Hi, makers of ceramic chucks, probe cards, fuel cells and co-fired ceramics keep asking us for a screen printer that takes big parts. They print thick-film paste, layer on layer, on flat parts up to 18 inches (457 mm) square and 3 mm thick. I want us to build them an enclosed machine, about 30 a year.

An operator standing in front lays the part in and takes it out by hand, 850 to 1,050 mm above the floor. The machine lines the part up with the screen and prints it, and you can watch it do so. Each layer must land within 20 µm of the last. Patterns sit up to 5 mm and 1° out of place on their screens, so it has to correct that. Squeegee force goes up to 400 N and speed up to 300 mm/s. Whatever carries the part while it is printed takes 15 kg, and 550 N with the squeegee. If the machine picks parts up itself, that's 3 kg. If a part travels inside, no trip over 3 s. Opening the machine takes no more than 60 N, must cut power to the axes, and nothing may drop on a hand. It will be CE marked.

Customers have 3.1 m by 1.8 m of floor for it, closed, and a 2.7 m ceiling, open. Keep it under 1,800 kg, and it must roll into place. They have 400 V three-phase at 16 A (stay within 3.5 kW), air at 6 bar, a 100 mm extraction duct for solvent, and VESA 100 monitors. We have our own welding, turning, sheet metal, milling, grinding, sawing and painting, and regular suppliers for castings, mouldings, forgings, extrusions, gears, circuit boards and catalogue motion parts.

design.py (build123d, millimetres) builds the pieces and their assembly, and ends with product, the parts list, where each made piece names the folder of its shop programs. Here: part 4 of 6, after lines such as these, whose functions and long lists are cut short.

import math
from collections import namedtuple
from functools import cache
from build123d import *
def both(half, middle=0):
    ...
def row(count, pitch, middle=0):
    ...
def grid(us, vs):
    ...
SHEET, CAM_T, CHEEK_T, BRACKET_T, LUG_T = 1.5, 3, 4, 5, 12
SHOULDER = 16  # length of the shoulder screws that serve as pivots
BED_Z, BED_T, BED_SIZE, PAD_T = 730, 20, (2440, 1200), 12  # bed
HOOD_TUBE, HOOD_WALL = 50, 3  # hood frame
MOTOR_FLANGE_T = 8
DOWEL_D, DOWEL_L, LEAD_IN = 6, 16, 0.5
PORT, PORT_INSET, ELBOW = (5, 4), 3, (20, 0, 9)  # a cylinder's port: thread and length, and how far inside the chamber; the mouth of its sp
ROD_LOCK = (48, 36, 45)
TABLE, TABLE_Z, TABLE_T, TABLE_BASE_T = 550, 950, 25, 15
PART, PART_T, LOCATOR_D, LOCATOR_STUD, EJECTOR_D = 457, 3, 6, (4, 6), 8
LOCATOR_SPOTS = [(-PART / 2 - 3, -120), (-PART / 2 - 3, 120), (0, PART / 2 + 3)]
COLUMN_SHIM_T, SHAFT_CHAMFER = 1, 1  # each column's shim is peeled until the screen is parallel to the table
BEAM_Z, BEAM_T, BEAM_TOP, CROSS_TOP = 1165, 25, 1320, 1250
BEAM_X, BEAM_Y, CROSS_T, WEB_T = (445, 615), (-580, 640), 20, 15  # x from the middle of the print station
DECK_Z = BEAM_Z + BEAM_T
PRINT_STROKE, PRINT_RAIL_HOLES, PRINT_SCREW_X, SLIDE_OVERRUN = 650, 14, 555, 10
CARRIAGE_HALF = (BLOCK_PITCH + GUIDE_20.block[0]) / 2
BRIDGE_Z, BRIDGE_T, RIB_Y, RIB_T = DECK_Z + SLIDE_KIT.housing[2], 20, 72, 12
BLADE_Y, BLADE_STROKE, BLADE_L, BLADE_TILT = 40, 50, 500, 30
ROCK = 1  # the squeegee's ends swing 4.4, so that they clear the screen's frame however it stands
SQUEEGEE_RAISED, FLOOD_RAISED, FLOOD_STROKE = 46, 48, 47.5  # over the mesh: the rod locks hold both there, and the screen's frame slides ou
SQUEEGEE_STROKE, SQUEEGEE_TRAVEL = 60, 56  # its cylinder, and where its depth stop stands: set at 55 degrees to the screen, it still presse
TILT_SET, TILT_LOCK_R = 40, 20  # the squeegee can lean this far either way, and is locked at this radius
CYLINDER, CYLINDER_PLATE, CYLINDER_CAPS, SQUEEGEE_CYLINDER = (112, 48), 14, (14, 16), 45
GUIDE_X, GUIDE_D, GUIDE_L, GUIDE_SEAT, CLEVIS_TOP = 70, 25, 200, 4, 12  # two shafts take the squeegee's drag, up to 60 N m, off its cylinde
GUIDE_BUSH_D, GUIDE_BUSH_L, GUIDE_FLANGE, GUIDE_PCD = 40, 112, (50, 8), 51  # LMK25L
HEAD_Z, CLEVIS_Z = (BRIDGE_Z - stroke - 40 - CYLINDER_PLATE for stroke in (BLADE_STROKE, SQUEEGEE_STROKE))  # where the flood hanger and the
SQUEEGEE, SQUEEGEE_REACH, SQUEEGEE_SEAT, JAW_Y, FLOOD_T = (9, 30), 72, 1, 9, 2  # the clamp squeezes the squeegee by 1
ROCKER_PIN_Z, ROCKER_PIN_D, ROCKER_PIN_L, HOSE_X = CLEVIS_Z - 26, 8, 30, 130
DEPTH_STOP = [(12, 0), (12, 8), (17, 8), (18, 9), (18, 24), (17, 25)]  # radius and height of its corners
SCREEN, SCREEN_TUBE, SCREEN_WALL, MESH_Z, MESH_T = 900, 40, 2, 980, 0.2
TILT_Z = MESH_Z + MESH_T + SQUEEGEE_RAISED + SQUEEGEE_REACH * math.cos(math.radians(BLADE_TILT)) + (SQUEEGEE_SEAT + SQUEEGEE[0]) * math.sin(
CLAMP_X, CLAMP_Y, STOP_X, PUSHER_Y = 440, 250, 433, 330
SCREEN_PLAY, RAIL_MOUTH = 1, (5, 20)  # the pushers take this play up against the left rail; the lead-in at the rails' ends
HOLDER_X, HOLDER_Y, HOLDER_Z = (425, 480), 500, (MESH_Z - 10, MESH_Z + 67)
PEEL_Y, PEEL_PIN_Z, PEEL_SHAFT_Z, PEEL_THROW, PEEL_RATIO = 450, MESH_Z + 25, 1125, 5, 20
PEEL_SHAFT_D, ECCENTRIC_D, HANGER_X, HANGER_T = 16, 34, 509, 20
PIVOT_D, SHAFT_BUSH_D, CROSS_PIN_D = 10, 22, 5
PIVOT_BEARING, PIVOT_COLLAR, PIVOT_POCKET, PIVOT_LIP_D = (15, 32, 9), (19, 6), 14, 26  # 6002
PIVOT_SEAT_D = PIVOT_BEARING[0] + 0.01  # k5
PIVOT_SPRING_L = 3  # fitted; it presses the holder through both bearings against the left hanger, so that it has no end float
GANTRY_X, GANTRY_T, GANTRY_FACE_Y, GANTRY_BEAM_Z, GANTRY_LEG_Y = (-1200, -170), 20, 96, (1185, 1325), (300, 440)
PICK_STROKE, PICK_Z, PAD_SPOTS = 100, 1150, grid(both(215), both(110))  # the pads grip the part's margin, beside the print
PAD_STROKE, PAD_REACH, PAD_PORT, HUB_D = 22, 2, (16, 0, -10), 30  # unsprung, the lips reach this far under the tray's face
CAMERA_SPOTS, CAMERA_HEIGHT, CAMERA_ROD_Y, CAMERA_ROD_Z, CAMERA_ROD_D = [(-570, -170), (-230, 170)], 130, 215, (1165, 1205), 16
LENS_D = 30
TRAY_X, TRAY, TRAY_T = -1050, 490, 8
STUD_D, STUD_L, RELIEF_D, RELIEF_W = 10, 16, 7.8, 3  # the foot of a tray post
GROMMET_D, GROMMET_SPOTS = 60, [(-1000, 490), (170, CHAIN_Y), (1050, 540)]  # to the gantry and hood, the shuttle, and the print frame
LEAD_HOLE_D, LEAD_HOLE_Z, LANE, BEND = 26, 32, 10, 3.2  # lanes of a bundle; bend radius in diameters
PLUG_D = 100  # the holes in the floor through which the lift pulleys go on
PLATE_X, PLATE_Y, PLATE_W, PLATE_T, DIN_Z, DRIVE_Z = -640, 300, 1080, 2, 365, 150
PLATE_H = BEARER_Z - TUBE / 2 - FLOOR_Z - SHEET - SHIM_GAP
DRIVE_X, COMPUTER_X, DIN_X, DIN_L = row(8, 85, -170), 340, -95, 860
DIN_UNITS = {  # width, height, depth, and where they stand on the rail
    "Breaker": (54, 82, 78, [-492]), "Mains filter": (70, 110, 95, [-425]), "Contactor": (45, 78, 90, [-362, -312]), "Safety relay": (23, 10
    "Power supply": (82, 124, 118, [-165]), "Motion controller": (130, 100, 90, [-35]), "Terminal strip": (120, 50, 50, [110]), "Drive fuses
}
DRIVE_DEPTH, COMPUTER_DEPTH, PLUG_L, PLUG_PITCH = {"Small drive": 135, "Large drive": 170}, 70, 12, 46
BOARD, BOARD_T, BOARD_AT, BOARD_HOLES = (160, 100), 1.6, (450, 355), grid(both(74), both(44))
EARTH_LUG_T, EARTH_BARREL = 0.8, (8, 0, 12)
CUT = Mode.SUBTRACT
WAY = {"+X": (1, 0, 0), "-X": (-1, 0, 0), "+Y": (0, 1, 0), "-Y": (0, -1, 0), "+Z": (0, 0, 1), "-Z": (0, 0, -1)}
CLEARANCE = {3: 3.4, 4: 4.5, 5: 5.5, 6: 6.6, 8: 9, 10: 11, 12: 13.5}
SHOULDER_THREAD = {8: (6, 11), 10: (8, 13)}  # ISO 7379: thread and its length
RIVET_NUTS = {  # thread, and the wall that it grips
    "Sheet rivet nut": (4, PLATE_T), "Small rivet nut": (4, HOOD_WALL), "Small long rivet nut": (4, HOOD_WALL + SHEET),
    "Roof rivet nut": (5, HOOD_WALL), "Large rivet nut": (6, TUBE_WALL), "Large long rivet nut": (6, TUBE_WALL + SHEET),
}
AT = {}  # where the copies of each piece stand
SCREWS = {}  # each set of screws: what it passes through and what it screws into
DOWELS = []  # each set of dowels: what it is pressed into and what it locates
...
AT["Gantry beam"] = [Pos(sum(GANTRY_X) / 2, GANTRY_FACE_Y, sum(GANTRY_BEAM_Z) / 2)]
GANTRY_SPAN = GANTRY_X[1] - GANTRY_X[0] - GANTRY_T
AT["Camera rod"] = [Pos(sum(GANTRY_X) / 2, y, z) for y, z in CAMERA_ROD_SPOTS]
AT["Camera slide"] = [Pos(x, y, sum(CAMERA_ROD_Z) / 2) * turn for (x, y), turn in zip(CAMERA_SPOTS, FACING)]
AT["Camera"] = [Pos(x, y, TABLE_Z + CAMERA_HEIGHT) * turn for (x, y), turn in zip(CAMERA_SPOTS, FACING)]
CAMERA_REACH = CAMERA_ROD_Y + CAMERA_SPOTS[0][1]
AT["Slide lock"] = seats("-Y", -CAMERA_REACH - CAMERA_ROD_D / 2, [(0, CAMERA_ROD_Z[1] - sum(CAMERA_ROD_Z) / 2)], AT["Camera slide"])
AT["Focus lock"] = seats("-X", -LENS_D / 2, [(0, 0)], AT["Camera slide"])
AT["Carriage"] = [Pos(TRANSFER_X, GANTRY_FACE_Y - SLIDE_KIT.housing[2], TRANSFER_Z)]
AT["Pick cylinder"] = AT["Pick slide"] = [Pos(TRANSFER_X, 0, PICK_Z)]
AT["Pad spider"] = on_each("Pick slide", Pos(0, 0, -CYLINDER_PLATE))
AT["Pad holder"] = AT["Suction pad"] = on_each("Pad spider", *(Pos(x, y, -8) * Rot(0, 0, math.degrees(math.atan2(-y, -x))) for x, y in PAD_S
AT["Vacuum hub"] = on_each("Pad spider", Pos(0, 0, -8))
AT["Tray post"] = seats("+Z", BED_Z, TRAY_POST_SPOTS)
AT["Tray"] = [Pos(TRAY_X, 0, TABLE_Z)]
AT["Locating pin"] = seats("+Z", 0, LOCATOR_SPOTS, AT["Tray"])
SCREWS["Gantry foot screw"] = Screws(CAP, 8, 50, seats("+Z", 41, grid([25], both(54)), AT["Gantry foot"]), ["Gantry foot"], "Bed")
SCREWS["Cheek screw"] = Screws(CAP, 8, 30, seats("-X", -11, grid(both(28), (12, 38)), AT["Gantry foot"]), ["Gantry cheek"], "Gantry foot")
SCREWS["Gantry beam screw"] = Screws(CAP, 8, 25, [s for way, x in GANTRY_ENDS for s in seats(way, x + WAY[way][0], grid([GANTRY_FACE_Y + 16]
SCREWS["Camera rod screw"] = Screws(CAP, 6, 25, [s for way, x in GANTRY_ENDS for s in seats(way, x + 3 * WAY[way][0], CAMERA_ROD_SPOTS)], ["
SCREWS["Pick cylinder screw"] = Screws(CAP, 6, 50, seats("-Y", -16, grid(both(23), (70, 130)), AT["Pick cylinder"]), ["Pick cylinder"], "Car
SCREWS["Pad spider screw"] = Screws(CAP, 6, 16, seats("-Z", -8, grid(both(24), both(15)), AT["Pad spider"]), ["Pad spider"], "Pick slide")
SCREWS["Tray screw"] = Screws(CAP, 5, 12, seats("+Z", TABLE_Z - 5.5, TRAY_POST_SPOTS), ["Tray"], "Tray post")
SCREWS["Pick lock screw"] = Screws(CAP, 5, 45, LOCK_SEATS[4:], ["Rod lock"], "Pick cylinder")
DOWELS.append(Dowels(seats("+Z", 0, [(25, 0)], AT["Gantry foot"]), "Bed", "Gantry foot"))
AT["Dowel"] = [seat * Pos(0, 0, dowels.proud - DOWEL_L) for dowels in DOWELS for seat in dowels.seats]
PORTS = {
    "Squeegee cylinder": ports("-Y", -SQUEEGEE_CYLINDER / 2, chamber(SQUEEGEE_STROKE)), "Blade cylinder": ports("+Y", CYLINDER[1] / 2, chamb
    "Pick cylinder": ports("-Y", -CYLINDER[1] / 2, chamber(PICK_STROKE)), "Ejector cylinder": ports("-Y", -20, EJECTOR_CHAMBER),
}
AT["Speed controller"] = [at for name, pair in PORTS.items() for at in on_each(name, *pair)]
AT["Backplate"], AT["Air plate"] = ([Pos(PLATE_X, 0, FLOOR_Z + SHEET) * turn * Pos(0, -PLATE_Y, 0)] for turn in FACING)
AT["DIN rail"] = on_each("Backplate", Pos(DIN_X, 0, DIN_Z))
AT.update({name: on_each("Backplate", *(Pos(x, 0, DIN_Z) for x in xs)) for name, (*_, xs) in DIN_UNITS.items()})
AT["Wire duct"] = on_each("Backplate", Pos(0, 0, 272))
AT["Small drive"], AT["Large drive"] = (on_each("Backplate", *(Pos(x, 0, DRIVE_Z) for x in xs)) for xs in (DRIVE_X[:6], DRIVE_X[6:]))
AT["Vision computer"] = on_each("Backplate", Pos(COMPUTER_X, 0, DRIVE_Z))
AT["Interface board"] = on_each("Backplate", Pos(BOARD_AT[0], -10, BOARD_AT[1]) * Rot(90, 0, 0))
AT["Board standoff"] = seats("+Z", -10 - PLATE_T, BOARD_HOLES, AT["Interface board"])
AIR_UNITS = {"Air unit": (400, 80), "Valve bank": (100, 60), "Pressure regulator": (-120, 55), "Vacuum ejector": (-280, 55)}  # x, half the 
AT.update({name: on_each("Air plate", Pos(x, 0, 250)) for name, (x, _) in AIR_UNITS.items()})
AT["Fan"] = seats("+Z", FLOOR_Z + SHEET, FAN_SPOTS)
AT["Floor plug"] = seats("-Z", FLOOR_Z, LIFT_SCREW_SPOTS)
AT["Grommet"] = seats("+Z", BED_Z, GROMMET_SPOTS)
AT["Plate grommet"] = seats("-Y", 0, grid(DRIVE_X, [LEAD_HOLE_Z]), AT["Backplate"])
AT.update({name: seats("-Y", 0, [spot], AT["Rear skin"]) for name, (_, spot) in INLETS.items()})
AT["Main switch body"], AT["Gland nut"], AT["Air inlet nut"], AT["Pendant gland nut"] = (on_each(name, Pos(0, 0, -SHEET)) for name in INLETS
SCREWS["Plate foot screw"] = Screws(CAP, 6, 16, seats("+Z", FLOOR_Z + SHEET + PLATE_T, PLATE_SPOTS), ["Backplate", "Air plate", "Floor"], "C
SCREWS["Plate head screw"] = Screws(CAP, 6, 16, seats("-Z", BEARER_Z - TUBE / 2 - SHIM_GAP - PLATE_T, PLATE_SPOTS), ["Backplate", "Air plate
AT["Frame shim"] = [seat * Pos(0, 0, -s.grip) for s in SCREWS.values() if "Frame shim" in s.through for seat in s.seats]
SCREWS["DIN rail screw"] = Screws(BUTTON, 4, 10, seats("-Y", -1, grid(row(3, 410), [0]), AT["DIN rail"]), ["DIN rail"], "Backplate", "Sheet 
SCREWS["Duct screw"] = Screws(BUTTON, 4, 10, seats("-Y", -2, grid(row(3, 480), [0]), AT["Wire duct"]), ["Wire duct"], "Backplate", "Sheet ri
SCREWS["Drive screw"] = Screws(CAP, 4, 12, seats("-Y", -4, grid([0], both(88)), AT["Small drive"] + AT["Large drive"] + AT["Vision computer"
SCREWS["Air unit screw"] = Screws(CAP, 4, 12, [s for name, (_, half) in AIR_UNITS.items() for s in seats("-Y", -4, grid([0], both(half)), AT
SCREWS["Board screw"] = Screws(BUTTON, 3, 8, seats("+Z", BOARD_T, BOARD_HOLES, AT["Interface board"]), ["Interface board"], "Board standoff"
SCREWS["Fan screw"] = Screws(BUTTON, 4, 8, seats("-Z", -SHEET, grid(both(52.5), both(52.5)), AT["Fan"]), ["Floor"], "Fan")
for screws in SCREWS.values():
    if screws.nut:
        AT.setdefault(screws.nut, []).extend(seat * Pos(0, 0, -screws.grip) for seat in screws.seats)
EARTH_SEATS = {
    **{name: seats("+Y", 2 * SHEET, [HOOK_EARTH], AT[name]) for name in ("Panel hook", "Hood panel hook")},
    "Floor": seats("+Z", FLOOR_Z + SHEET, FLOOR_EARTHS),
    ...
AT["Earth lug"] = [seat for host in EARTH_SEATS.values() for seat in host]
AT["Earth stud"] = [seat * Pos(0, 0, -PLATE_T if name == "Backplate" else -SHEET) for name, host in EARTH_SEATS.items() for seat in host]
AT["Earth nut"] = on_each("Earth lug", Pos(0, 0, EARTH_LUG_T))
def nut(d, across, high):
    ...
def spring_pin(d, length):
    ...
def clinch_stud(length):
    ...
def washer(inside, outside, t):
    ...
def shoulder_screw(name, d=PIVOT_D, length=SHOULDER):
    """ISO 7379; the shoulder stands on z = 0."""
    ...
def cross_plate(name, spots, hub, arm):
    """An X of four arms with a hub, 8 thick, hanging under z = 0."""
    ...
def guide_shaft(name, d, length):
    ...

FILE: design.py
@cache
def make_cross_plate():
    (inner, outer), top, low = BEAM_X, BEAM_TOP - BEAM_Z, CROSS_TOP - BEAM_Z
    with BuildPart() as p:
        prism([(-outer, 0), (outer, 0), (outer, top), (inner, top), (inner, low, 12), (-inner, low, 12), (-inner, top), (-outer, top)], "Y", (-CROSS_T, 0))
        screw_holes(p, "Cross plate")
        dowel_holes(p, "Cross plate")
    return p.part


@cache
def make_beam_cover():
    top = BEAM_TOP - DECK_Z
    with BuildPart() as p:
        folded([(BEAM_X[1], top), (BEAM_X[0], top), (BEAM_X[0], BRIDGE_Z + BRIDGE_T + 5 - DECK_Z)], "Y", both(BEAM_Y[1] - BEAM_MID - 1))
        screw_holes(p, "Beam cover")
    return p.part


# ---- Print head


@cache
def make_bridge():
    with BuildPart() as p:
        pad((2 * PRINT_SCREW_X + 70, 2 * CARRIAGE_HALF), 8, "Z", (0, BRIDGE_T))
        bore(13, "Z", (0, BRIDGE_T), grid([0], both(BLADE_Y)))
        bore(24, "Z", (0, BRIDGE_T), grid([HOSE_X], both(BLADE_Y)))
        socket("Bridge", GUIDE_BUSH_D + 0.02, seats("+Z", BRIDGE_T, grid(both(GUIDE_X), [-BLADE_Y])), BRIDGE_T)
        screw_holes(p, "Bridge")
    return p.part


@cache
def make_bridge_rib():
    with BuildPart() as p:
        prism([(-430, 0), (430, 0), (430, 25), (250, 45), (-250, 45), (-430, 25)], "Y", both(RIB_T / 2))
        screw_holes(p, "Bridge rib")
    return p.part


def air_cylinder(name, stroke, size=CYLINDER, guided=True):
    """32 bore, with a tail rod."""
    high = stroke + 40
    with BuildPart() as p:
        pad(size, 3, "Z", (0, high))
        if guided:
            bore(16.06, "Z", (0, high), grid(both(39), [0]))
        bore(32, "Z", chamber(stroke))
        bore(12.06, "Z", (0, high))
        tap(p, name, PORTS[name], *PORT)
        screw_holes(p, name)
    return p.part


def piston_rod(name, stroke, guided=True, depth_stop=10):
    """The tail rod runs on through the rod lock; its thread lets a depth stop take that much off the stroke."""
    piston, lowered = chamber(stroke)[1], 2 * stroke + 40 + ROD_LOCK[2]
    top = lowered + (60 if depth_stop else 5)
    with BuildPart() as p:
        if guided:
            pad((CYLINDER[0] - 2, CYLINDER[1] - 4), 3, "Z", (-CYLINDER_PLATE, -2))
            rod(16, "Z", (-2, stroke + 38), grid(both(39), [0]))
        rod(12, "Z", (-2, top))
        rod(31.94, "Z", (piston - 10, piston))
        screw_holes(p, name)
    if depth_stop:
        thread(name, Location(), 12, -top, depth_stop - lowered - BRIDGE_T, 1, male=True)
    return p.part


@cache
def make_squeegee_cylinder():
    return air_cylinder("Squeegee cylinder", SQUEEGEE_STROKE, (SQUEEGEE_CYLINDER, SQUEEGEE_CYLINDER), guided=False)


@cache
def make_squeegee_rod():
    return piston_rod("Squeegee rod", SQUEEGEE_STROKE, guided=False, depth_stop=15)


@cache
def make_blade_cylinder():
    return air_cylinder("Blade cylinder", BLADE_STROKE)


@cache
def make_blade_slide():
    return piston_rod("Blade slide", BLADE_STROKE)


@cache
def make_rod_lock():
    """A spring shuts it on the tail rod whenever the air is dumped."""
    with BuildPart() as p:
        pad(ROD_LOCK[:2], 3, "Z", (0, ROD_LOCK[2]))
        bore(12.2, "Z", (0, ROD_LOCK[2]))
        screw_holes(p, "Rod lock")
    return p.part


@cache
def make_speed_controller():
    (d, length), (reach, _, high) = PORT, ELBOW
    with BuildPart() as p:
        turned([(0, -length), (d / 2, -length), (d / 2, 0), (4, 0), (4, 3), (5, 3), (5, 16), (2, 16), (2, 19), (3.5, 19), (3.5, 24), (0, 24)])
        rod(9.5, "X", (0, reach), [(0, high)])
        bore(2.5, "Z", (-length, high))
        bore(2.5, "X", (0, reach), [(0, high)])
    thread("Speed controller", Location(), d, 0, length, male=True)
    return p.part


@cache
def make_guide_shaft():
    return guide_shaft("Guide shaft", GUIDE_D, GUIDE_L)


@cache
def make_guide_bush():
    side, t = GUIDE_FLANGE
    with BuildPart() as p:
        rod(GUIDE_BUSH_D - 0.02, "Z", (t - GUIDE_BUSH_L, 0))
        chamfer(p.edges().sort_by(Axis.Z)[0], SHAFT_CHAMFER)
        pad((side, side), 6, "Z", (0, t))
        bore(GUIDE_D + 0.04, "Z", (t - GUIDE_BUSH_L, t))
        screw_holes(p, "Guide bush")
    return p.part


@cache
def make_depth_stop():
    """One turn sets the blade 1 deeper."""
    high = DEPTH_STOP[-1][1]
    with BuildPart() as p:
        turned([(0, 0), *DEPTH_STOP, (0, high)])
        tap(p, "Depth stop", seats("+Z", high, [(0, 0)]), 12, high, 1)
    return p.part


@cache
def make_depth_lock_nut():
    return nut(12, 18, 6)


@cache
def make_clevis():
    low = ROCKER_PIN_Z - CLEVIS_Z
    with BuildPart() as p:
        block(both(GUIDE_X + 20), both(22), (-8, CLEVIS_TOP))
        socket("Clevis", GUIDE_D + 0.02, seats("+Z", CLEVIS_TOP, grid(both(GUIDE_X), [0])), GUIDE_SEAT)
        for y in both(15):
            block(both(14), both(7, y), (low - 12, -8))
        bore(ROCKER_PIN_D, "Y", (-22, 0), [(0, low)])
        tap(p, "Clevis", seats("-Y", 8, [(0, low)]), *SHOULDER_THREAD[ROCKER_PIN_D])
        screw_holes(p, "Clevis")
    return p.part


@cache
def make_rocker():
    """Its top corners meet the clevis at the ends of its swing."""
    roof, turn = CLEVIS_Z - 8 - ROCKER_PIN_Z, math.radians(ROCK)
    with BuildPart() as p:
        block(both(30), both(7.95), (TILT_Z - ROCKER_PIN_Z - 12, (roof - 30 * math.sin(turn)) / math.cos(turn)))
        bore(ROCKER_PIN_D, "Y", both(8))
        screw_holes(p, "Rocker")
    return p.part


@cache
def make_rocker_pin():
    """With it out, the squeegee comes off for cleaning and keeps its angle."""
    return shoulder_screw("Rocker pin", ROCKER_PIN_D, ROCKER_PIN_L)


@cache
def make_tilt_lug():
    with BuildPart() as p:
        prism([(-11, -22), (11, -22), (11, -11, 8), (27, 14, 8), (14, 30, 12), (-14, 30, 12), (-27, 14, 8), (-11, -11, 8)], "X", (30, 42))
        block((42, 74), both(11), (-22, -15))
        with BuildSketch(face_plane("X", 30)) as slot:
            with BuildLine():
                arc = CenterArc((0, 0), TILT_LOCK_R, 90 - TILT_SET, 2 * TILT_SET)
            SlotArc(arc, CLEARANCE[8] + 0.2)
        push(slot.sketch, "X", (30, 42), CUT)
        screw_holes(p, "Tilt lug")
    return p.part


@cache
def make_squeegee_holder():
    top = SQUEEGEE[1] - SQUEEGEE_REACH
    with BuildPart() as p:
        prism([(-JAW_Y, -22), (JAW_Y, -22), (JAW_Y, top), (SQUEEGEE_SEAT, top), (SQUEEGEE_SEAT, -56), (-JAW_Y, -56)], "X", both(BLADE_L / 2))
        screw_holes(p, "Squeegee holder")
    return p.part


@cache
def make_squeegee_clamp():
    with BuildPart() as p:
        block(both(BLADE_L / 2), (JAW_Y, JAW_Y + 6), (-56, -24))
        screw_holes(p, "Squeegee clamp")
    return p.part


@cache
def make_squeegee():
    with BuildPart() as p:
        block(both(BLADE_L / 2), (SQUEEGEE_SEAT, SQUEEGEE_SEAT + SQUEEGEE[0]), (-SQUEEGEE_REACH, SQUEEGEE[1] - SQUEEGEE_REACH))
    return p.part


@cache
def make_flood_hanger():
    with BuildPart() as p:
        prism([(-45, 0), (45, 0), (120, -38), (120, -62), (-120, -62), (-120, -38)], "Y", both(8))
        screw_holes(p, "Flood hanger")
    return p.part


@cache
def make_flood_blade():
    tip = MESH_Z + MESH_T + FLOOD_RAISED - HEAD_Z
    with BuildPart() as p:
        folded([(-38 * math.tan(math.radians(BLADE_TILT)), tip), (0, tip + 38), (0, -40)], "X", both(BLADE_L / 2 + 10), FLOOD_T)
        screw_holes(p, "Flood blade")
    return p.part


# ---- Screen holder and peel-off


@cache
def make_screen_rail():
    wall, lip, (flare, mouth) = SCREEN / 2 + SCREEN_PLAY, HOLDER_Z[1] - 20, RAIL_MOUTH
    with BuildPart() as p:
        block(HOLDER_X, both(HOLDER_Y), HOLDER_Z)
        block((HOLDER_X[0], wall), both(HOLDER_Y), (MESH_Z, lip), CUT)
        for end in (-1, 1):
            outer, inner = end * HOLDER_Y, end * (HOLDER_Y - 2 * mouth)
            prism([(HOLDER_X[0], outer), (wall + flare, outer), (wall - flare, inner, 9), (HOLDER_X[0], inner)][::-end], "Z", (HOLDER_Z[0], lip), CUT)
        bore(11, "Z", (lip, HOLDER_Z[1]), grid([CLAMP_X], both(CLAMP_Y)))
        bore(11, "X", (wall, HOLDER_X[1]), grid(both(PUSHER_Y), [PUSHER_Z]))
        bore(LOCATOR_D, "Z", (HOLDER_Z[0], MESH_Z), grid([STOP_X], both(SCREEN / 2 + 3)))
        screw_holes(p, "Screen rail")
    return p.part


@cache
def make_screen_bar():
    with BuildPart() as p:
        block(both(HOLDER_X[1]), (-20, 0), (-20, 0))
        screw_holes(p, "Screen bar")
    return p.part


@cache
def make_screen_stop():
    return spring_pin(LOCATOR_D, 20)


@cache
def make_screen_tube():
    half = SCREEN_TUBE / 2
    with BuildPart() as p:
        square_tube((SCREEN_TUBE, SCREEN_TUBE), SCREEN_WALL, "X", SCREEN)
        prism([(-SCREEN / 2, -half), (SCREEN / 2, -half), (SCREEN / 2 - SCREEN_TUBE, half), (SCREEN_TUBE - SCREEN / 2, half)], "Z", both(half), Mode.INTERSECT)
    return p.part

@cache
def make_screen_mesh():
    with BuildPart() as p:
        block(both(SCREEN / 2 - 4), both(SCREEN / 2 - 4), (0, MESH_T))
    return p.part


def air_clamp(name, reach):
    """Drawn as one piece, with its rod out on the frame"""
    with BuildPart() as p:
        pad((30, 40), 3, "Z", (0, 31))
        rod(10, "Z", (-reach, 0))
        screw_holes(p, name)
    return p.part


@cache
def make_screen_clamp():
    return air_clamp("Screen clamp", HOLDER_Z[1] - MESH_Z - MESH_T - SCREEN_TUBE)


@cache
def make_screen_pusher():
    """The screen lies on the rear stops, toward which it is printed; two pushers set it against the left rail, and then the clamps close."""
    return air_clamp("Screen pusher", HOLDER_X[1] - SCREEN / 2 + SCREEN_PLAY)


@cache
def make_pivot_hanger():
    low = PEEL_PIN_Z - BEAM_Z
    with BuildPart() as p:
        prism([(-30, 0), (-24, low - 24, 18), (24, low - 24, 18), (30, 0)], "X", (0, HANGER_T))
        socket("Pivot hanger", PIVOT_BEARING[1], seats("-X", 0, [(0, low)]), PIVOT_POCKET)
        bore(PIVOT_LIP_D, "X", (0, HANGER_T), [(0, low)])
        screw_holes(p, "Pivot hanger")
    return p.part


@cache
def make_pivot_bush():
    """Screwed fast to the screen rail; the bearing is pressed on against its collar."""
    (collar, shoulder), r = PIVOT_COLLAR, PIVOT_SEAT_D / 2
    with BuildPart() as p:
        turned([(0, 0), (collar / 2, 0), (collar / 2, shoulder), (r, shoulder), (r, PIVOT_BUSH_L - LEAD_IN), (r - LEAD_IN, PIVOT_BUSH_L), (0, PIVOT_BUSH_L)])
        screw_holes(p, "Pivot bush")
    return p.part


@cache
def make_pivot_inner_ring():
    return washer(PIVOT_BEARING[0], 20.4, PIVOT_BEARING[2])


@cache
def make_pivot_outer_ring():
    return washer(21, *PIVOT_BEARING[1:])


@cache
def make_pivot_spring():
    return washer(PIVOT_LIP_D + 0.5, PIVOT_BEARING[1] - 0.5, PIVOT_SPRING_L)


@cache
def make_shaft_hanger():
    with BuildPart() as p:
        prism([(-40, 40), (-40, -40, 6), (40, -40, 6), (40, 40)], "X", both(HANGER_T / 2))
        socket("Shaft hanger", SHAFT_BUSH_D, seats("-X", -HANGER_T / 2, [(0, 0)]), HANGER_T)
        screw_holes(p, "Shaft hanger")
    return p.part


@cache
def make_shaft_bush():
    half, r, seat = HANGER_T / 2, PEEL_SHAFT_D / 2 + 0.03, SHAFT_BUSH_D / 2 + 0.025
    with BuildPart() as p:
        turned([(r, -half - 3), (15, -half - 3), (15, -half), (seat, -half), (seat, half - 1), (r, half - 1)], "X")
    return p.part


@cache
def make_peel_shaft():
    with BuildPart() as p:
        rod(PEEL_SHAFT_D, "X", (-HANGER_X - 11, HANGER_X + 88))
        chamfer(p.edges().filter_by(GeomType.CIRCLE), LEAD_IN)
        bore(CROSS_PIN_D, "Y", both(PEEL_SHAFT_D), grid(both(HOLDER_X[1] - 7), [0]))
    return p.part


@cache
def make_eccentric():
    with BuildPart() as p:
        rod(ECCENTRIC_D - 0.04, "X", (0, SHOULDER - 0.2), [(0, -PEEL_THROW)])
        pad((30, 30), 6, "X", (-14, 0))
        socket("Eccentric", PEEL_SHAFT_D + 0.02, seats("-X", -14, [(0, 0)]), 14 + SHOULDER)
        bore(CROSS_PIN_D, "Y", both(15), [(-7, 0)])
    return p.part


@cache
def make_eccentric_pin():
    return spring_pin(CROSS_PIN_D, 30)


@cache
def make_peel_link():
    length = PEEL_SHAFT_Z - PEEL_THROW - PEEL_PIN_Z
    with BuildPart() as p:
        prism([(-27, 24, 22), (-12, -length - 13, 10), (12, -length - 13, 10), (27, 24, 22)], "X", both(7.5))
        socket("Peel link", ECCENTRIC_D, seats("-X", -7.5, [(0, 0)]), 15)
        bore(PIVOT_D, "X", both(7.5), [(0, -length)])
    return p.part


@cache
def make_link_pin():
    return shoulder_screw("Link pin")


@cache
def make_peel_motor():
    with BuildPart() as p:
        pad((76, 76), 6, "X", (0, MOTOR_FLANGE_T))
        rod(62, "X", (MOTOR_FLANGE_T, 68))
        rod(44, "Z", (-45, 0), [(38, 0)])
        pad((60, 60), 10, "Z", (-190, -45), [(38, 0)])
        bore(26.06, "X", (0, 68))
        bore(46, "X", both(8.03, 38))
        screw_holes(p, "Peel motor")
    return p.part


@cache
def make_peel_motor_hub():
    r = PEEL_SHAFT_D / 2
    with BuildPart() as p:
        turned([(r, 1), (13, 1), (13, 30), (22, 30), (22, 46), (13, 46), (13, 69), (19, 69), (19, 78), (r, 78)], "X")
    return p.part


# ---- Gantry


@cache
def make_gantry_cheek():
    (front, back), nose = GANTRY_LEG_Y, -CAMERA_ROD_Y - 25
    low, high, top = CAMERA_ROD_Z[0] - 20 - BED_Z, CAMERA_ROD_Z[1] + 20 - BED_Z, GANTRY_BEAM_Z[1] - BED_Z
    with BuildPart() as p:
        prism([(front, 0), (back, 0), (back, high, 30), (170, top, 20), (GANTRY_FACE_Y, top), (GANTRY_FACE_Y, high, 12), (nose, high, 10), (nose, low, 10), (front, low, 50)], "X", both(GANTRY_T / 2))
        screw_holes(p, "Gantry cheek")
    return p.part


@cache
def make_gantry_foot():
    with BuildPart() as p:
        block((0, 40), both((GANTRY_LEG_Y[1] - GANTRY_LEG_Y[0]) / 2), (0, 50))
        screw_holes(p, "Gantry foot")
        dowel_holes(p, "Gantry foot")
    return p.part


@cache
def make_gantry_beam():
    with BuildPart() as p:
        block(both(GANTRY_SPAN / 2), (0, 30), both((GANTRY_BEAM_Z[1] - GANTRY_BEAM_Z[0]) / 2))
        screw_holes(p, "Gantry beam")
        dowel_holes(p, "Gantry beam")
    return p.part


@cache
def make_camera_rod():
    with BuildPart() as p:
        rod(CAMERA_ROD_D, "X", both(GANTRY_SPAN / 2))
        screw_holes(p, "Camera rod")
    return p.part


@cache
def make_camera_slide():
    half = (CAMERA_ROD_Z[1] - CAMERA_ROD_Z[0]) / 2
    with BuildPart() as p:
        block(both(25), (-CAMERA_REACH - 20, 22), both(half + 15))
        socket("Camera slide", LENS_D + 0.05, seats("+Z", half + 15, [(0, 0)]), 2 * (half + 15))
        bore(CAMERA_ROD_D + 0.05, "X", both(25), grid([-CAMERA_REACH], both(half)))
        tap(p, "Camera slide", seats("-Y", -CAMERA_REACH - 20, [(0, half)]) + seats("-X", -25, [(0, 0)]), 6, 12)
    return p.part


@cache
def make_camera():
    with BuildPart() as p:
        rod(LENS_D, "Z", (0, 190))
        pad((30, 30), 3, "Z", (190, 232))
        rod(18, "Y", (-48, 0), [(0, 165)])
    return p.part


def thumb_screw(name):
    """Its tip stands at z = 0."""
    with BuildPart() as p:
        turned([(0, 0), (2.4, 0), (3, 0.6), (3, 16), (6, 16), (6, 22), (12, 22), (12, 28), (0, 28)])
    thread(name, Location(), 6, -16, 0, male=True)
    return p.part


@cache
def make_slide_lock():
    return thumb_screw("Slide lock")


@cache
def make_focus_lock():
    return thumb_screw("Focus lock")


@cache
def make_carriage():
    with BuildPart() as p:
        pad((146, 130), 6, "Y", (-12, 0), [(0, -32)])
        screw_holes(p, "Carriage")
    return p.part


@cache
def make_pick_cylinder():
    return air_cylinder("Pick cylinder", PICK_STROKE)


@cache
def make_pick_slide():
    return piston_rod("Pick slide", PICK_STROKE, depth_stop=0)


@cache
def make_pad_spider():
    return cross_plate("Pad spider", PAD_SPOTS, 48, 13)


PAD_STOP_Z = -40  # where a pad's stem rests in its holder


@cache
def make_pad_holder():
    """Closed at the top; the vacuum comes in by its one port."""
    reach, _, level = PAD_PORT
    with BuildPart() as p:
        turned([(0, 8), (4, 8), (4, 0), (7, 0), (7, PAD_STOP_Z - 6), (0, PAD_STOP_Z - 6)])
        rod(9, "X", (0, reach), [(0, level)])
        bore(10, "Z", (PAD_STOP_Z, PAD_STOP_Z + 5 + PAD_STROKE))
        bore(6.06, "Z", (PAD_STOP_Z - 6, PAD_STOP_Z))
        bore(3, "Z", (PAD_STOP_Z, level + 2))
        bore(3, "X", (0, reach), [(0, level)])
    thread("Pad holder", Location(), 8, -8, 0, male=True)
    return p.part


@cache
def make_suction_pad():
    lip, low = TABLE_Z - PAD_REACH + PICK_STROKE - PICK_Z + CYLINDER_PLATE + 8, PAD_STOP_Z
    with BuildPart() as p:
        turned([(1.5, low + 5), (4.97, low + 5), (4.97, low), (3, low), (3, lip + 11), (7, lip + 11), (7, lip + 7), (12.5, lip), (10.5, lip), (1.5, lip + 4)])
    return p.part


@cache
def make_vacuum_hub():
    """One port for the ejector and one for each pad."""
    with BuildPart() as p:
        rod(HUB_D, "Z", (2 * PAD_PORT[2], 0))
        rod(8, "Z", (0, 8))
    thread("Vacuum hub", Location(), 8, -8, 0, male=True)
    return p.part


@cache
def make_tray_post():
    high, r, root = TABLE_Z - TRAY_T - BED_Z, STUD_D / 2, RELIEF_D / 2
    with BuildPart() as p:
        turned([(0, -STUD_L), (r - 1, -STUD_L), (r, 1 - STUD_L), (r, -RELIEF_W), (root, -RELIEF_W), (root, 0), (12, 0), (12, high), (0, high)])
        screw_holes(p, "Tray post")
    thread("Tray post", Location(), STUD_D, RELIEF_W, STUD_L, male=True)
    return p.part


@cache
def make_tray():
    with BuildPart() as p:
        pad((TRAY, TRAY), 15, "Z", (-TRAY_T, 0))
        tap(p, "Tray", seats("+Z", 0, LOCATOR_SPOTS), *LOCATOR_STUD)
        screw_holes(p, "Tray")
    return p.part


# ---- Control gear; each faces -y


def mounting_plate(name, holes=()):
    with BuildPart() as p:
        folded([(50, PLATE_H), (0, PLATE_H), (0, 0), (50, 0)], "X", both(PLATE_W / 2), PLATE_T)
        for d, spots in holes:
            bore(d, "Y", (0, PLATE_T), spots)
        earth_holes(name)
        screw_holes(p, name)
    return p.part


@cache
def make_backplate():
    return mounting_plate("Backplate", [(4.2, [(BOARD_AT[0] + u, BOARD_AT[1] + v) for u, v in BOARD_HOLES]), (LEAD_HOLE_D, grid(DRIVE_X, [LEAD_HOLE_Z]))])


@cache
def make_air_plate():
    return mounting_plate("Air plate")


@cache
def make_din_rail():
    """EN 60715 top-hat rail, 35 x 7.5."""
    side = [(-1, 12.5), (-7.5, 12.5), (-7.5, 17.5), (-6.5, 17.5), (-6.5, 13.5), (0, 13.5)]
    with BuildPart() as p:
        prism(side + [(y, -z) for y, z in side[::-1]], "X", both(DIN_L / 2))
        screw_holes(p, "DIN rail")
    return p.part


def din_unit(name):
    width, high, deep, _ = DIN_UNITS[name]
    with BuildPart() as p:
        block(both(width / 2), (20 - deep, -4), both(high / 2))
        block(both(width / 2), (-deep, 20 - deep), both(high / 4))
        block(both(width / 2), (-7.5, -6.5), both(17.5), CUT)
        block(both(width / 2), (-7.5, 0), both(15), CUT)
    return p.part


@cache
def make_breaker():
    return din_unit("Breaker")


@cache
def make_mains_filter():
    return din_unit("Mains filter")


@cache
def make_contactor():
    return din_unit("Contactor")


@cache
def make_safety_relay():
    return din_unit("Safety relay")


@cache
def make_power_supply():
    return din_unit("Power supply")


@cache
def make_motion_controller():
    return din_unit("Motion controller")


@cache
def make_terminal_strip():
    return din_unit("Terminal strip")


@cache
def make_drive_fuses():
    return din_unit("Drive fuses")


@cache
def make_wire_duct():
    with BuildPart() as p:
        block(both(510), (-50, 0), both(16))
        block(both(510), (-50, -2), both(14), CUT)
        pad((6, 80), 3, "Z", both(16), grid(row(40, 25), [-52]), CUT)
        screw_holes(p, "Wire duct")
    return p.part


def plate_unit(name, width, half, deep, plugs=()):
    """A case on a back plate that has a screw above and below it."""
    with BuildPart() as p:
        block(both(width / 2), (-4, 0), both(half + 6))
        block(both(width / 2), (-deep, -4), both(half - 8))
        if plugs:
            pad((14, 28), 2, "Y", (-deep - PLUG_L, -deep), plugs)
        screw_holes(p, name)
    return p.part


@cache
def make_small_drive():
    return plate_unit("Small drive", 45, 88, DRIVE_DEPTH["Small drive"], grid([0], row(3, PLUG_PITCH)))


@cache
def make_large_drive():
    return plate_unit("Large drive", 70, 88, DRIVE_DEPTH["Large drive"], grid(row(3, 20), row(3, PLUG_PITCH)))


@cache
def make_vision_computer():
    return plate_unit("Vision computer", 220, 88, COMPUTER_DEPTH, grid(row(4, 40), [-50]))


@cache
def make_valve_bank():
    return plate_unit("Valve bank", 190, AIR_UNITS["Valve bank"][1], 55, grid(row(8, 22), both(24)))


@cache
def make_pressure_regulator():
    return plate_unit("Pressure regulator", 50, AIR_UNITS["Pressure regulator"][1], 55, [(0, 20)])


@cache
def make_vacuum_ejector():
    return plate_unit("Vacuum ejector", 64, AIR_UNITS["Vacuum ejector"][1], 80, grid(both(16), [20]))


@cache
def make_air_unit():
    with BuildPart() as p:
        block(both(12), (-4, 0), both(AIR_UNITS["Air unit"][1] + 6))
        block(both(85), (-64, -4), both(25))
        rod(42, "Z", (-110, 70), grid(both(55), [-36]))
        screw_holes(p, "Air unit")
    return p.part


@cache
def make_interface_board():
    with BuildPart() as p:
        pad(BOARD, 3, "Z", (0, BOARD_T))
        bore(3.2, "Z", (0, BOARD_T), BOARD_HOLES)
    return p.part


@cache
def make_board_standoff():
    with BuildPart() as p:
        rod(4.2, "Z", (0, 10 + PLATE_T))
        bore(3, "Z", (0, 10 + PLATE_T))
    return p.part


@cache
def make_earth_stud():
    return clinch_stud(8)


@cache
def make_earth_lug():
    reach, _, high = EARTH_BARREL
    with BuildPart() as p:
        pad((reach + 8, 8), 4, "Z", (0, EARTH_LUG_T), [(reach / 2, 0)])
        rod(5, "Z", (0, high), [(reach, 0)])
        bore(4.3, "Z", (0, EARTH_LUG_T))
    return p.part


@cache
def make_earth_nut():
    with BuildPart() as p:
        rod(8.5, "Z", (0, 0.5))
        hexagon(7, (0.5, 3.7))
        bore(4, "Z", (0, 3.7))
    thread("Earth nut", Location(), 4, -3.7, -0.5)
    return p.part


@cache
def make_fan():
    with BuildPart() as p:
        pad((120, 120), 6, "Z", (0, 38))
        bore(114, "Z", (0, 38))
        rod(46, "Z", (2, 36))
        for size in ((116, 5), (5, 116)):
            pad(size, 0.5, "Z", (33, 36))
        screw_holes(p, "Fan")
    return p.part


@cache
def make_floor_plug():
    with BuildPart() as p:
        turned([*barbed_wall(PLUG_D, SHEET), (0, 2), (0, 0), (PLUG_D / 2 - 1.3, 0)])
    return p.part


def barbed_wall(d, grip):
    """The outside of a bush that snaps into a hole in a wall that thick, from its tip up to its rim."""
    r = d / 2 - 0.1
    return [(r - 1.2, -grip - 5), (r - 0.4, -grip - 5), (r + 0.5, -grip - 1), (r + 0.5, -grip - 0.1), (r, -grip - 0.1), (r, 0), (r + 4, 0), (r + 4, 2)]


def grommet(d, grip):
    with BuildPart() as p:
        turned([*barbed_wall(d, grip), (d / 2 - 0.3, 2), (d / 2 - 1.3, 1)])
    return p.part


@cache
def make_grommet():
    return grommet(GROMMET_D, BED_T)


@cache
def make_plate_grommet():
    return grommet(LEAD_HOLE_D, PLATE_T)


@cache
def make_header_grommet():
    return grommet(12, HOOD_WALL)


def bulkhead(name, d, across, high, passage):
    with BuildPart() as p:
        hexagon(across, (0, 6))
        rod(across - 2, "Z", (6, high))
        rod(d, "Z", (-12, 0))
        bore(passage, "Z", (-12, high))
    thread(name, Location(), d, 0, 12, 1.5, male=True)
    return p.part


def bulkhead_nut(name, d, across):
    with BuildPart() as p:
        hexagon(across, (-6, 0))
        bore(d, "Z", (-6, 0))
    thread(name, Location(), d, 0, 6, 1.5)
    return p.part


@cache
def make_mains_gland():
    return bulkhead("Mains gland", 25, 32, 32, 11)


@cache
def make_gland_nut():
    return bulkhead_nut("Gland nut", 25, 32)


@cache
def make_air_inlet():
    return bulkhead("Air inlet", 16, 21, 22, 10)


@cache
def make_air_inlet_nut():
    return bulkhead_nut("Air inlet nut", 16, 21)


@cache
def make_pendant_gland():
    return bulkhead("Pendant gland", 16, 22, 24, 8)


@cache
def make_pendant_gland_nut():
    return bulkhead_nut("Pendant gland nut", 16, 22)


@cache
def make_main_switch():
    with BuildPart() as p:
        rod(64, "Z", (0, 8))
        pad((12, 56), 4, "Z", (8, 32))
        rod(22, "Z", (-12, 0))
    thread("Main switch", Location(), 22, 0, 12, 1, male=True)
    return p.part


@cache
def make_main_switch_body():
    with BuildPart() as p:
        rod(56, "Z", (-60, 0))
        bore(22, "Z", (-14, 0))
    thread("Main switch body", Location(), 22, 0, 14, 1)
    return p.part


# ---- The product

S235, DC01, ALU = "mild steel S235", "steel DC01", "aluminium 6061-T6"
WHITE, BLACK, ANODISED, DARK = "#f2f2f4 paint", "#1c1c1c paint", "aluminium", "black anodised aluminium"
SHOULDER_SCREW = "shoulder screw ISO 7379 10 x 16, M8"


def folder(name):
    return name.lower().replace(" ", "_")


def made(material, finish, *names):
    return {name: {"folder": folder(name), "material": material, "finish": finish} for name in names}


def bought(what, *parts, **more):
    return {name: {"bought": what, "finish": finish, "grams": grams, **more} for name, finish, grams in parts}

def pieces():
    listed = {
        **made(S235, WHITE, "Low rail", "Top rail", "Low end rail", "Top end rail", "Cross rail", "Bed bearer", "Leg", "Bed pad", "Foot plate", "Castor plate"),
        **made(S235, WHITE, "End sill", "Front sill", "Rear sill", "Hood post", "Centre post", "End header", "Hinge beam", "Roof beam", "Rafter", "Spring boss"),
        **made(DC01, WHITE, "Floor", "Front skin", "Rear skin", "Skin ledge", "Skin foot", "End skin", "Panel", "Panel hook", "Panel ledge", "Left wall", "Right wall", "Roof"),
        **{f"Hood {name.lower()}": piece for name, piece in made(DC01, BLACK, "Panel", "Panel hook", "Panel ledge").items()},
        **made(DC01, BLACK, "Rear wall", "Door skin", "Pane retainer"),
        **made(S235, BLACK, "Door rail", "Door cheek", "Spring lug", "Monitor bracket", "Extraction spigot"),
        **made(S235, "#8d9299 paint", "Bed"),  # too long for the nickel bath: coated, with its seats masked
        **made(DC01, "zinc steel", "Latch cam", "Chain bracket"),
        **made("rubber NBR", "black rubber", "Door buffer"),
        **made("acrylic", "clear #0f7fd8", "Door pane"),
        **made("acrylic", "clear", "End pane"),
        **made("foam", "black foam", "Door seal"),
        **bought("levelling foot M20 x 100, base 100, 20 kN", ("Foot", "chrome", 900), ("Foot pad", "#14281e rubber", 80)),
        **bought("low machine castor, swivelling, cast nylon wheel 72 x 40, 600 kg", ("Castor fork", "zinc steel", 750), ("Castor wheel", "black plastic", 220)),
        **bought("flush swing-handle compression latch 36 x 104, with key lock", ("Latch", "black plastic", 110)),
        **bought("pushbutton 22 mm, green, 24 V", ("Start bezel", "chrome", 30), ("Start button", "#0d6b48 plastic", 5)),
        **bought("emergency stop button 22 mm, two NC contacts", ("Stop bezel", "yellow plastic", 40), ("Stop button", "red plastic", 15)),
        **bought("pushbutton nut M22 x 1", ("Button nut", "black plastic", 3)),
        **bought("signal tower 50 mm, 24 V 3 W", ("Tower base", "white plastic", 200), ("Green lamp", "#1f9a45 plastic", 40), ("Amber lamp", "#f4e04d plastic", 40), ("Red lamp", "#ee3f35 plastic", 40)),
        **bought("monitor 24 inch, 24 V 25 W, VESA 100", ("Monitor", "black plastic", 2600), ("Monitor screen", "#58c8ff plastic", 700)),
        **bought("coded magnetic safety switch 24 V, two channels, sure to close at 8 mm", ("Door switch", "red plastic", 60)),
        **bought("coded magnet for safety switch", ("Door magnet", "red plastic", 40)),
        **bought("teach pendant 24 V 12 W: 7 inch touch screen, emergency stop, enabling switch, mode key, 5 m cable", ("Pendant", "dark grey plastic", 1000), ("Pendant screen", "black plastic", 150), ("Pendant stop", "red plastic", 15)),
        **bought("pot magnet 32 x 7 with a stud M5, 80 N", ("Pendant magnet", "zinc steel", 30)),
        **bought("webbing pull strap 25 x 385 with an eyelet", ("Pull strap", "black fabric", 15)),
        **bought("low-head shoulder screw 8 x 3, M5", ("Strap pin", "stainless steel", 6)),
        **bought("gas spring 600 N, stroke 180, end damping, eye ends", ("Gas spring rod", "chrome", 220), ("Gas spring tube", "black paint", 200)),
        **bought("open-sided locking sleeve for a gas spring 10/22, steel, on a spring clip", ("Door stay", "zinc steel", 260)),
        **bought("butt hinge 60 x 76, zinc", ("Hinge leaf", "black paint", 80), ("Door leaf", "black paint", 70)),
        **bought("tubular machine handle 28 x 590", ("Handle bar", "#141414 paint", 220), ("Handle end", "#d42a26 plastic", 70)),
        **bought(SHOULDER_SCREW, ("Spring foot pin", "blackened steel", 24)),
        **bought(SHOULDER_SCREW, ("Spring head pin", "blackened steel", 24)),
        "Foot nut": {"bought": "ISO4032 M20"},
        "Pane stud": {"bought": "STUD M4x12"},
        "Pane nut": {"bought": "ISO4032 M4"},
        **made(ALU, ANODISED, "Saddle", "Table base", "Ejector spider", "Left beam", "Right beam", "Beam web", "Cross plate", "Gantry beam", "Gantry cheek", "Tray", "Tray post", "Print riser"),
        **made(ALU, ANODISED, "Clevis", "Tilt lug", "Squeegee holder", "Squeegee clamp", "Flood hanger", "Depth stop"),
        **made(ALU, DARK, "Saddle bearer", "Table top", "Lift motor plate", "Bridge", "Bridge rib", "Screen rail", "Screen bar", "Pivot hanger", "Shaft hanger"),
        **made(ALU, DARK, "Gantry foot", "Camera slide", "Carriage", "Pad spider", "Transfer riser"),
        **made(ALU, DARK, *(f"{size} {part}" for size in ("Shuttle", "Slide") for part in ("motor bracket", "support riser", "nut housing"))),
        **made("aluminium 6063-T6", "aluminium", "Screen tube"),
        **made("aluminium 5052-H32", ANODISED, "Beam cover", "Nest"),
        **made(S235, WHITE, "Lift pillar"),
        **made(S235, "nickel", "Lift base", "Base rib", "Yoke"),
        **made("hardened shaft steel", "chrome", "Column", "Camera rod", "Guide shaft"),
        **made("steel C45", "blackened steel", "Eccentric", "Rocker", "Pivot bush"),
        **made("steel C45", "zinc steel", "Peel shaft"),
        **made("phosphor bronze", "bronze", "Peel link"),
        **made("stainless steel 303", "stainless steel", "Ejector pin"),
        **made("stainless steel 304", "stainless steel", "Flood blade"),
        **made("TPU", "#d8c520 rubber", "Squeegee"),
        **made("galvanised steel DX51D", "zinc steel", "Backplate", "Air plate", "Chain trough"),
        **made("FR4", "green plastic", "Interface board"),
        **bought("servo motor 750 W 220 V, 2.4 N m, absolute encoder", ("Shuttle motor", "black paint", 2000), ("Shuttle rotor", "steel", 700)),
        **bought("servo motor 750 W 220 V, 2.4 N m, absolute encoder, 24 V spring brake", ("Lift motor", "black paint", 2700), ("Lift rotor", "steel", 800)),
        **bought("servo motor 400 W 220 V, 1.27 N m, absolute encoder", ("Slide motor", "black paint", 950), ("Slide rotor", "steel", 350)),
        **bought("servo motor 200 W 220 V, 0.64 N m, absolute encoder", ("Stage motor", "black paint", 650), ("Stage rotor", "steel", 250)),
        **bought("servo gear motor 200 W 220 V, right angle 20:1, hollow shaft 16 with clamp collar, 24 V spring brake", ("Peel motor", "black paint", 2100), ("Peel motor hub", "steel", 300)),
        **bought("ground ball screw 25 x 20, 1270 long", ("Shuttle ball screw", "steel", 4650), ("Shuttle ball nut", "steel", 750)),
        **bought("ground ball screw 25 x 5, 530 long", ("Lift ball screw", "steel", 1800), ("Lift ball nut", "steel", 400)),
        **bought("ground ball screw 16 x 10, 820 long", ("Print ball screw", "steel", 1220), ("Print ball nut", "steel", 230)),
        **bought("ground ball screw 16 x 10, 970 long", ("Transfer ball screw", "steel", 1450), ("Transfer ball nut", "steel", 230)),
        **bought("XY-theta alignment module, crossed rollers, ball screw 12 x 2", ("Stage base", "blackened steel", 1100), ("Stage slider", "blackened steel", 900), ("Stage cross slide", "steel", 250), ("Stage pivot", "steel", 300), ("Stage ball screw", "steel", 80)),
        **bought("support unit BK20, paired angular-contact bearings 7004", ("Shuttle fixed support", "blackened steel", 900), ("Shuttle fixed bearing", "steel", 120)),
        **bought("support unit BF20, ball bearing 6004", ("Shuttle floating support", "blackened steel", 700), ("Shuttle floating bearing", "steel", 50)),
        **bought("support unit BK12, paired angular-contact bearings 7001", ("Slide fixed support", "blackened steel", 360), ("Slide fixed bearing", "steel", 30)),
        **bought("support unit BF12, ball bearing 6000", ("Slide floating support", "blackened steel", 290), ("Slide floating bearing", "steel", 15)),
        **bought("support unit FK20, paired angular-contact bearings 7204", ("Lift fixed support", "blackened steel", 900), ("Lift fixed bearing", "steel", 150)),
        **bought("support unit FF20, ball bearing 6204", ("Lift floating support", "blackened steel", 350), ("Lift floating bearing", "steel", 50)),
        **bought("bearing lock nut M20 x 1", ("Shuttle lock nut", "blackened steel", 40)),
        **bought("bearing lock nut M20 x 1, thin", ("Lift lock nut", "blackened steel", 38)),
        **bought("bearing lock nut M12 x 1", ("Slide lock nut", "blackened steel", 12)),
        **bought("disc coupling with clamp hubs 50 x 52, bores 17 and 19", ("Shuttle coupling", "aluminium", 220)),
        **bought("disc coupling with clamp hubs 32 x 32, bores 10 and 14", ("Slide coupling", "aluminium", 55)),
        **bought("disc coupling with clamp hubs 26 x 24, bores 8 and 14", ("Stage coupling", "aluminium", 28)),
        **bought("linear guide rail HGR25, 1480 long", ("Shuttle rail", "steel", 4750)),
        **bought("linear guide ball carriage HGH25CA, preloaded and sealed", ("Shuttle block", "steel", 510)),
        **bought("linear guide rail HGR20, 820 long", ("Print rail", "steel", 1810)),
        **bought("linear guide ball carriage HGH20CA, preloaded and sealed", ("Print block", "steel", 300)),
        **bought("linear guide rail HGR20, 1000 long", ("Transfer rail", "steel", 2210)),
        **bought("linear guide ball carriage HGH20CA, preloaded and sealed", ("Transfer block", "steel", 300)),
        **bought("flanged linear ball bearing 40 x 60 x 154, sealed", ("Column bush", "steel", 1600)),
        **bought("flanged linear ball bearing LMK25L, 25 x 40 x 112, sealed", ("Guide bush", "steel", 540)),
        **bought("peelable steel shim 13.5 x 38 x 1, in layers of 0.05", ("Column shim", "steel", 8)),
        **bought("shim washers 6.6 x 18, stacked to 2", ("Frame shim", "zinc steel", 3)),
        **bought("timing pulley HTD 5M, 48 teeth, keyless clamp hub 17", ("Screw pulley", "aluminium", 240)),
        **bought("double timing pulley HTD 5M, 24 teeth, keyless clamp hub 19", ("Motor pulley", "aluminium", 90)),
        **bought("timing idler HTD 5M, 24 teeth, 37 wide, on ball bearings and a stud", ("Idler stud", "zinc steel", 110), ("Idler pulley", "aluminium", 110)),
        **bought("timing belt HTD 1400-5M-15", ("Lift belt", "black rubber", 85), material="rubber"),
        **bought("cellular polyurethane ring buffer 48 x 27 x 30", ("Shuttle buffer", "#c9a227 foam", 22), material="foam"),
        **bought("cellular polyurethane ring buffer 28 x 18 x 20", ("Slide buffer", "#c9a227 foam", 4), material="foam"),
        **bought("end bracket, with half of an energy chain 50 x 25, bend radius 75, 800 long", ("Chain end", "black plastic", 400)),
        **bought("urethane stop post 20 x 55 on a steel core", ("Bumper", "#c9a227 plastic", 50)),
        **bought("flat inductive limit switch 24 V, 4 mm on all metals", ("Limit switch", "black plastic", 8)),
        **bought("inductive limit switch M12, 24 V, 4 mm", ("Lift switch", "nickel", 30)),
        **bought("sealed magnetic linear scale 1 um on a carrier, 1120 long", ("Linear scale", "aluminium", 700)),
        **bought("sealed read head for a magnetic scale, 5 V", ("Read head", "black paint", 90)),
        **bought("compact air cylinder 25 x 15 with reed switches", ("Ejector cylinder", "aluminium", 130), ("Ejector rod", "steel", 50)),
        **bought("compact air cylinder 32 x 60, low friction, tail rod, reed switches", ("Squeegee cylinder", "aluminium", 360), ("Squeegee rod", "steel", 280)),
        **bought("guided air cylinder 32 x 50, low friction, tail rod, reed switches", ("Blade cylinder", "aluminium", 750), ("Blade slide", "steel", 640)),
        **bought("guided air cylinder 32 x 100, tail rod, reed switches", ("Pick cylinder", "aluminium", 1450), ("Pick slide", "steel", 1000)),
        **bought("spring-applied rod lock for a 12 rod, 600 N, released by air at 3 bar, two ports and a plug", ("Rod lock", "aluminium", 260)),
        **bought("one-way speed controller M5 for 6 mm hose, meter-out, with lock nut", ("Speed controller", "nickel", 9)),
        **bought("short-stroke air clamp 20 x 10, spring return, two ports and a plug", ("Screen clamp", "aluminium", 95)),
        **bought("short-stroke air pusher 20 x 5, spring return, two ports and a plug", ("Screen pusher", "aluminium", 95)),
        **bought("push-in fitting M10 x 1 for 8 mm hose", ("Vacuum fitting", "nickel", 14)),
        **bought("O-ring 610 x 3, NBR", ("Table seal", "black rubber", 17), material="rubber NBR"),
        "Pivot inner ring": {"bought": "BEARING 6002"},
        "Pivot outer ring": {"bought": "BEARING 6002"},
        **bought("crest-to-crest wave spring 26.5 x 31.5, 7 long when free, 150 N at 3", ("Pivot spring", "stainless steel", 3)),
        **bought("flanged sintered bronze bush 16 x 22 x 22", ("Shaft bush", "bronze", 35)),
        **bought(SHOULDER_SCREW, ("Link pin", "blackened steel", 24)),
        **bought("stainless screen mesh 325, coated and exposed", ("Screen mesh", "#c98a3c plastic", 190), flexible=True),
        **bought("camera with telecentric lens and coaxial light, 24 V 4 W", ("Camera", "black paint", 380)),
        **bought("knurled thumb screw DIN 464 M6 x 16", ("Slide lock", "steel", 30)),
        **bought("knurled thumb screw DIN 464 M6 x 16", ("Focus lock", "steel", 30)),
        **bought("PEEK suction pad 25 on a sprung stem M8, stroke 22, 2 to 5 N, with a side port", ("Pad holder", "nickel", 32), ("Suction pad", "#b8a888 plastic", 12)),
        **bought("push-in distributor on a stud M8, one 8 mm hose to four 6 mm", ("Vacuum hub", "black plastic", 25)),
        **bought("top-hat rail 35 x 7.5, 860 long", ("DIN rail", "zinc steel", 290)),
        **bought("circuit breaker 3-pole 400 V 16 A, on a rail clip", ("Breaker", "white plastic", 330)),
        **bought("mains filter 3-phase and neutral 400 V 16 A, on a rail clip", ("Mains filter", "aluminium", 800)),
        **bought("contactor 3-pole 400 V 18 A with auxiliary contact, coil 24 V, on a rail clip", ("Contactor", "grey plastic", 480)),
        **bought("safety relay 24 V, two channels, with delayed contacts, on a rail clip", ("Safety relay", "yellow plastic", 200)),
        **bought("power supply 230 V to 24 V 20 A with input fuse, on a rail clip", ("Power supply", "aluminium", 1500)),
        **bought("EtherCAT motion controller 24 V 15 W with inputs and outputs, on a rail clip", ("Motion controller", "dark grey plastic", 600)),
        **bought("terminal strip with fuse terminals, two of 6.3 A and the rest of 2 A, and earth terminals, 20 ways, on a rail clip", ("Terminal strip", "grey plastic", 220)),
        **bought("block of eight fuse holders 10 x 38, six of 6 A and two of 10 A, on a rail clip", ("Drive fuses", "white plastic", 500)),
        **bought("slotted wire duct 32 x 50, 1020 long", ("Wire duct", "light grey plastic", 330)),
        **bought("servo drive 400 W 220 V, 2.8 A, 9 A peak, safe torque off, brake output, 24 V logic supply", ("Small drive", "dark grey plastic", 850)),
        **bought("servo drive 750 W 220 V, 5.5 A, 17 A peak, safe torque off, 24 V logic supply", ("Large drive", "dark grey plastic", 1500)),
        **bought("fanless vision computer 24 V 45 W", ("Vision computer", "aluminium", 2400)),
        **bought("filter regulator with soft-start dump valve and pressure switch, 10 bar", ("Air unit", "light grey plastic", 950)),
        **bought("valve bank of eight stations in three pressure zones: three 5/2 valves 24 V 1 W, a detented one with a piloted check valve at its outlet, and two detented ones behind a check valve", ("Valve bank", "light grey plastic", 1100)),
        **bought("electronic pressure regulator 0 to 9 bar, 24 V", ("Pressure regulator", "light grey plastic", 350)),
        **bought("twin vacuum ejector with blow-off valves and vacuum switches, 24 V", ("Vacuum ejector", "light grey plastic", 420)),
        **bought("fan 120 x 38, 24 V 5 W", ("Fan", "black plastic", 250)),
        **bought("snap-in blanking plug 100", ("Floor plug", "black plastic", 20), material="PA6"),
        **bought("snap-in cable grommet 60", ("Grommet", "black plastic", 12), material="PA6"),
        **bought("snap-in cable grommet 26", ("Plate grommet", "black plastic", 3), material="PA6"),
        **bought("snap-in cable grommet 12", ("Header grommet", "black plastic", 1), material="PA6"),
        **bought("cable gland M25 x 1.5", ("Mains gland", "black plastic", 22)),
        **bought("lock nut M25 x 1.5", ("Gland nut", "black plastic", 4)),
        **bought("bulkhead push-in fitting for 10 mm hose", ("Air inlet", "nickel", 40)),
        **bought("lock nut M16 x 1.5", ("Air inlet nut", "nickel", 8)),
        **bought("cable gland M16 x 1.5", ("Pendant gland", "black plastic", 9)),
        **bought("gland lock nut M16 x 1.5", ("Pendant gland nut", "black plastic", 2)),
        **bought("main switch 3-pole 400 V 25 A", ("Main switch", "red plastic", 45), ("Main switch body", "black plastic", 140)),
        "Substrate": {"bought": "alumina substrate 457 x 457 x 3", "finish": "#efe9dc plastic", "grams": 2400, "prop": True},
        "Board standoff": {"bought": "STANDOFF M3x12"},
        "Depth lock nut": {"bought": "ISO4035 M12x1"},
        **bought("locating pin 6 x 2 with stud M4 x 6", ("Locating pin", "stainless steel", 1)),
        **bought("slotted spring pin ISO 8752 6 x 20", ("Screen stop", "blackened steel", 3)),
        **bought("slotted spring pin ISO 8752 5 x 30", ("Eccentric pin", "blackened steel", 3)),
        **bought("shoulder screw ISO 7379 8 x 30, M6", ("Rocker pin", "blackened steel", 19)),
        **bought("shim ring DIN 988 6 x 12 x 0.5", ("Ejector shim", "steel", 0.3)),
        **bought("bonded sealing washer 6.7 x 10 x 1", ("Pivot seal", "zinc steel", 0.3)),
        **bought("ring terminal M4, upright, for 2.5 mm2", ("Earth lug", "tin", 1)),
        **{name: {"bought": f"steel rivet nut M{d}, small countersunk head, grip {wall}", "finish": "zinc steel", "grams": d - 3, "set": True} for name, (d, wall) in RIVET_NUTS.items()},
        "Ejector seal": {"bought": "ORING 11x2"},
        "Earth stud": {"bought": "STUD M4x8"},
        **bought("nut M4 with a captive toothed washer", ("Earth nut", "zinc steel", 1)),
        "Dowel": {"bought": f"ISO2338 {DOWEL_D}x{DOWEL_L}"},
        **{name: {"bought": f"{s.kind} M{s.d}x{s.length}"} for name, s in SCREWS.items()},
    }
    return {name: {**piece, "threads": THREADS[name]} if name in THREADS else piece for name, piece in listed.items()}

def every(*names):
    """All copies of those pieces; the name of one copy stands for itself."""
    return [copy for name in names for copy in ([f"{name}-{k + 1}" for k in range(len(AT[name]))] if name in AT else [name])]


def nth(number, *names):
    return [f"{name}-{number}" for name in names]


def some(name, numbers):
    return [f"{name}-{k}" for k in numbers]


def place(copy):
    name, _, number = copy.rpartition("-")
    return (AT[name] if name in AT else SCREWS[name].seats)[int(number) - 1]


def spot(copy, at=(0, 0, 0)):
    return [round(v, 3) for v in (place(copy) * Pos(*at)).position]


def aim(at, way):
    return [round(v, 4) + 0 for v in heading(at, WAY.get(way, way))]


@cache
def own_box(name):
    return globals()["make_" + folder(name)]().bounding_box(optimal=False)


@cache
def fastenings():
    """For each screw: its seat and length, the copies that it passes through, and last the copy that it screws into."""
    return {
        f"{name}-{k + 1}": (seat, s.length, [copy for piece in (*s.through, s.into) for copy in every(piece) if reaches(own_box(piece), place(copy).inverse() * seat, s.length)])
        for name, s in SCREWS.items()
        for k, seat in enumerate(s.seats)
    }


@cache
def rivet_hosts():
    """For each rivet nut, the copy that it is set in."""
    return {
        nut_copy: held[-1]
        for name in RIVET_NUTS
        for nut_copy, (*_, held) in zip(every(name), (f for screw_copy, f in fastenings().items() if SCREWS[screw_copy.rpartition("-")[0]].nut == name))
    }


@cache
def dowel_hosts():
    """For each dowel, the copy that it is pressed into."""
    hosts = [next(copy for copy in every(dowels.host) if reaches(own_box(dowels.host), place(copy).inverse() * seat, 1)) for dowels in DOWELS for seat in dowels.seats]
    return dict(zip(every("Dowel"), hosts))


EARTH_HOSTS = [f"{name}-{k * len(AT[name]) // len(own) + 1}" for name, own in EARTH_SEATS.items() for k in range(len(own))]
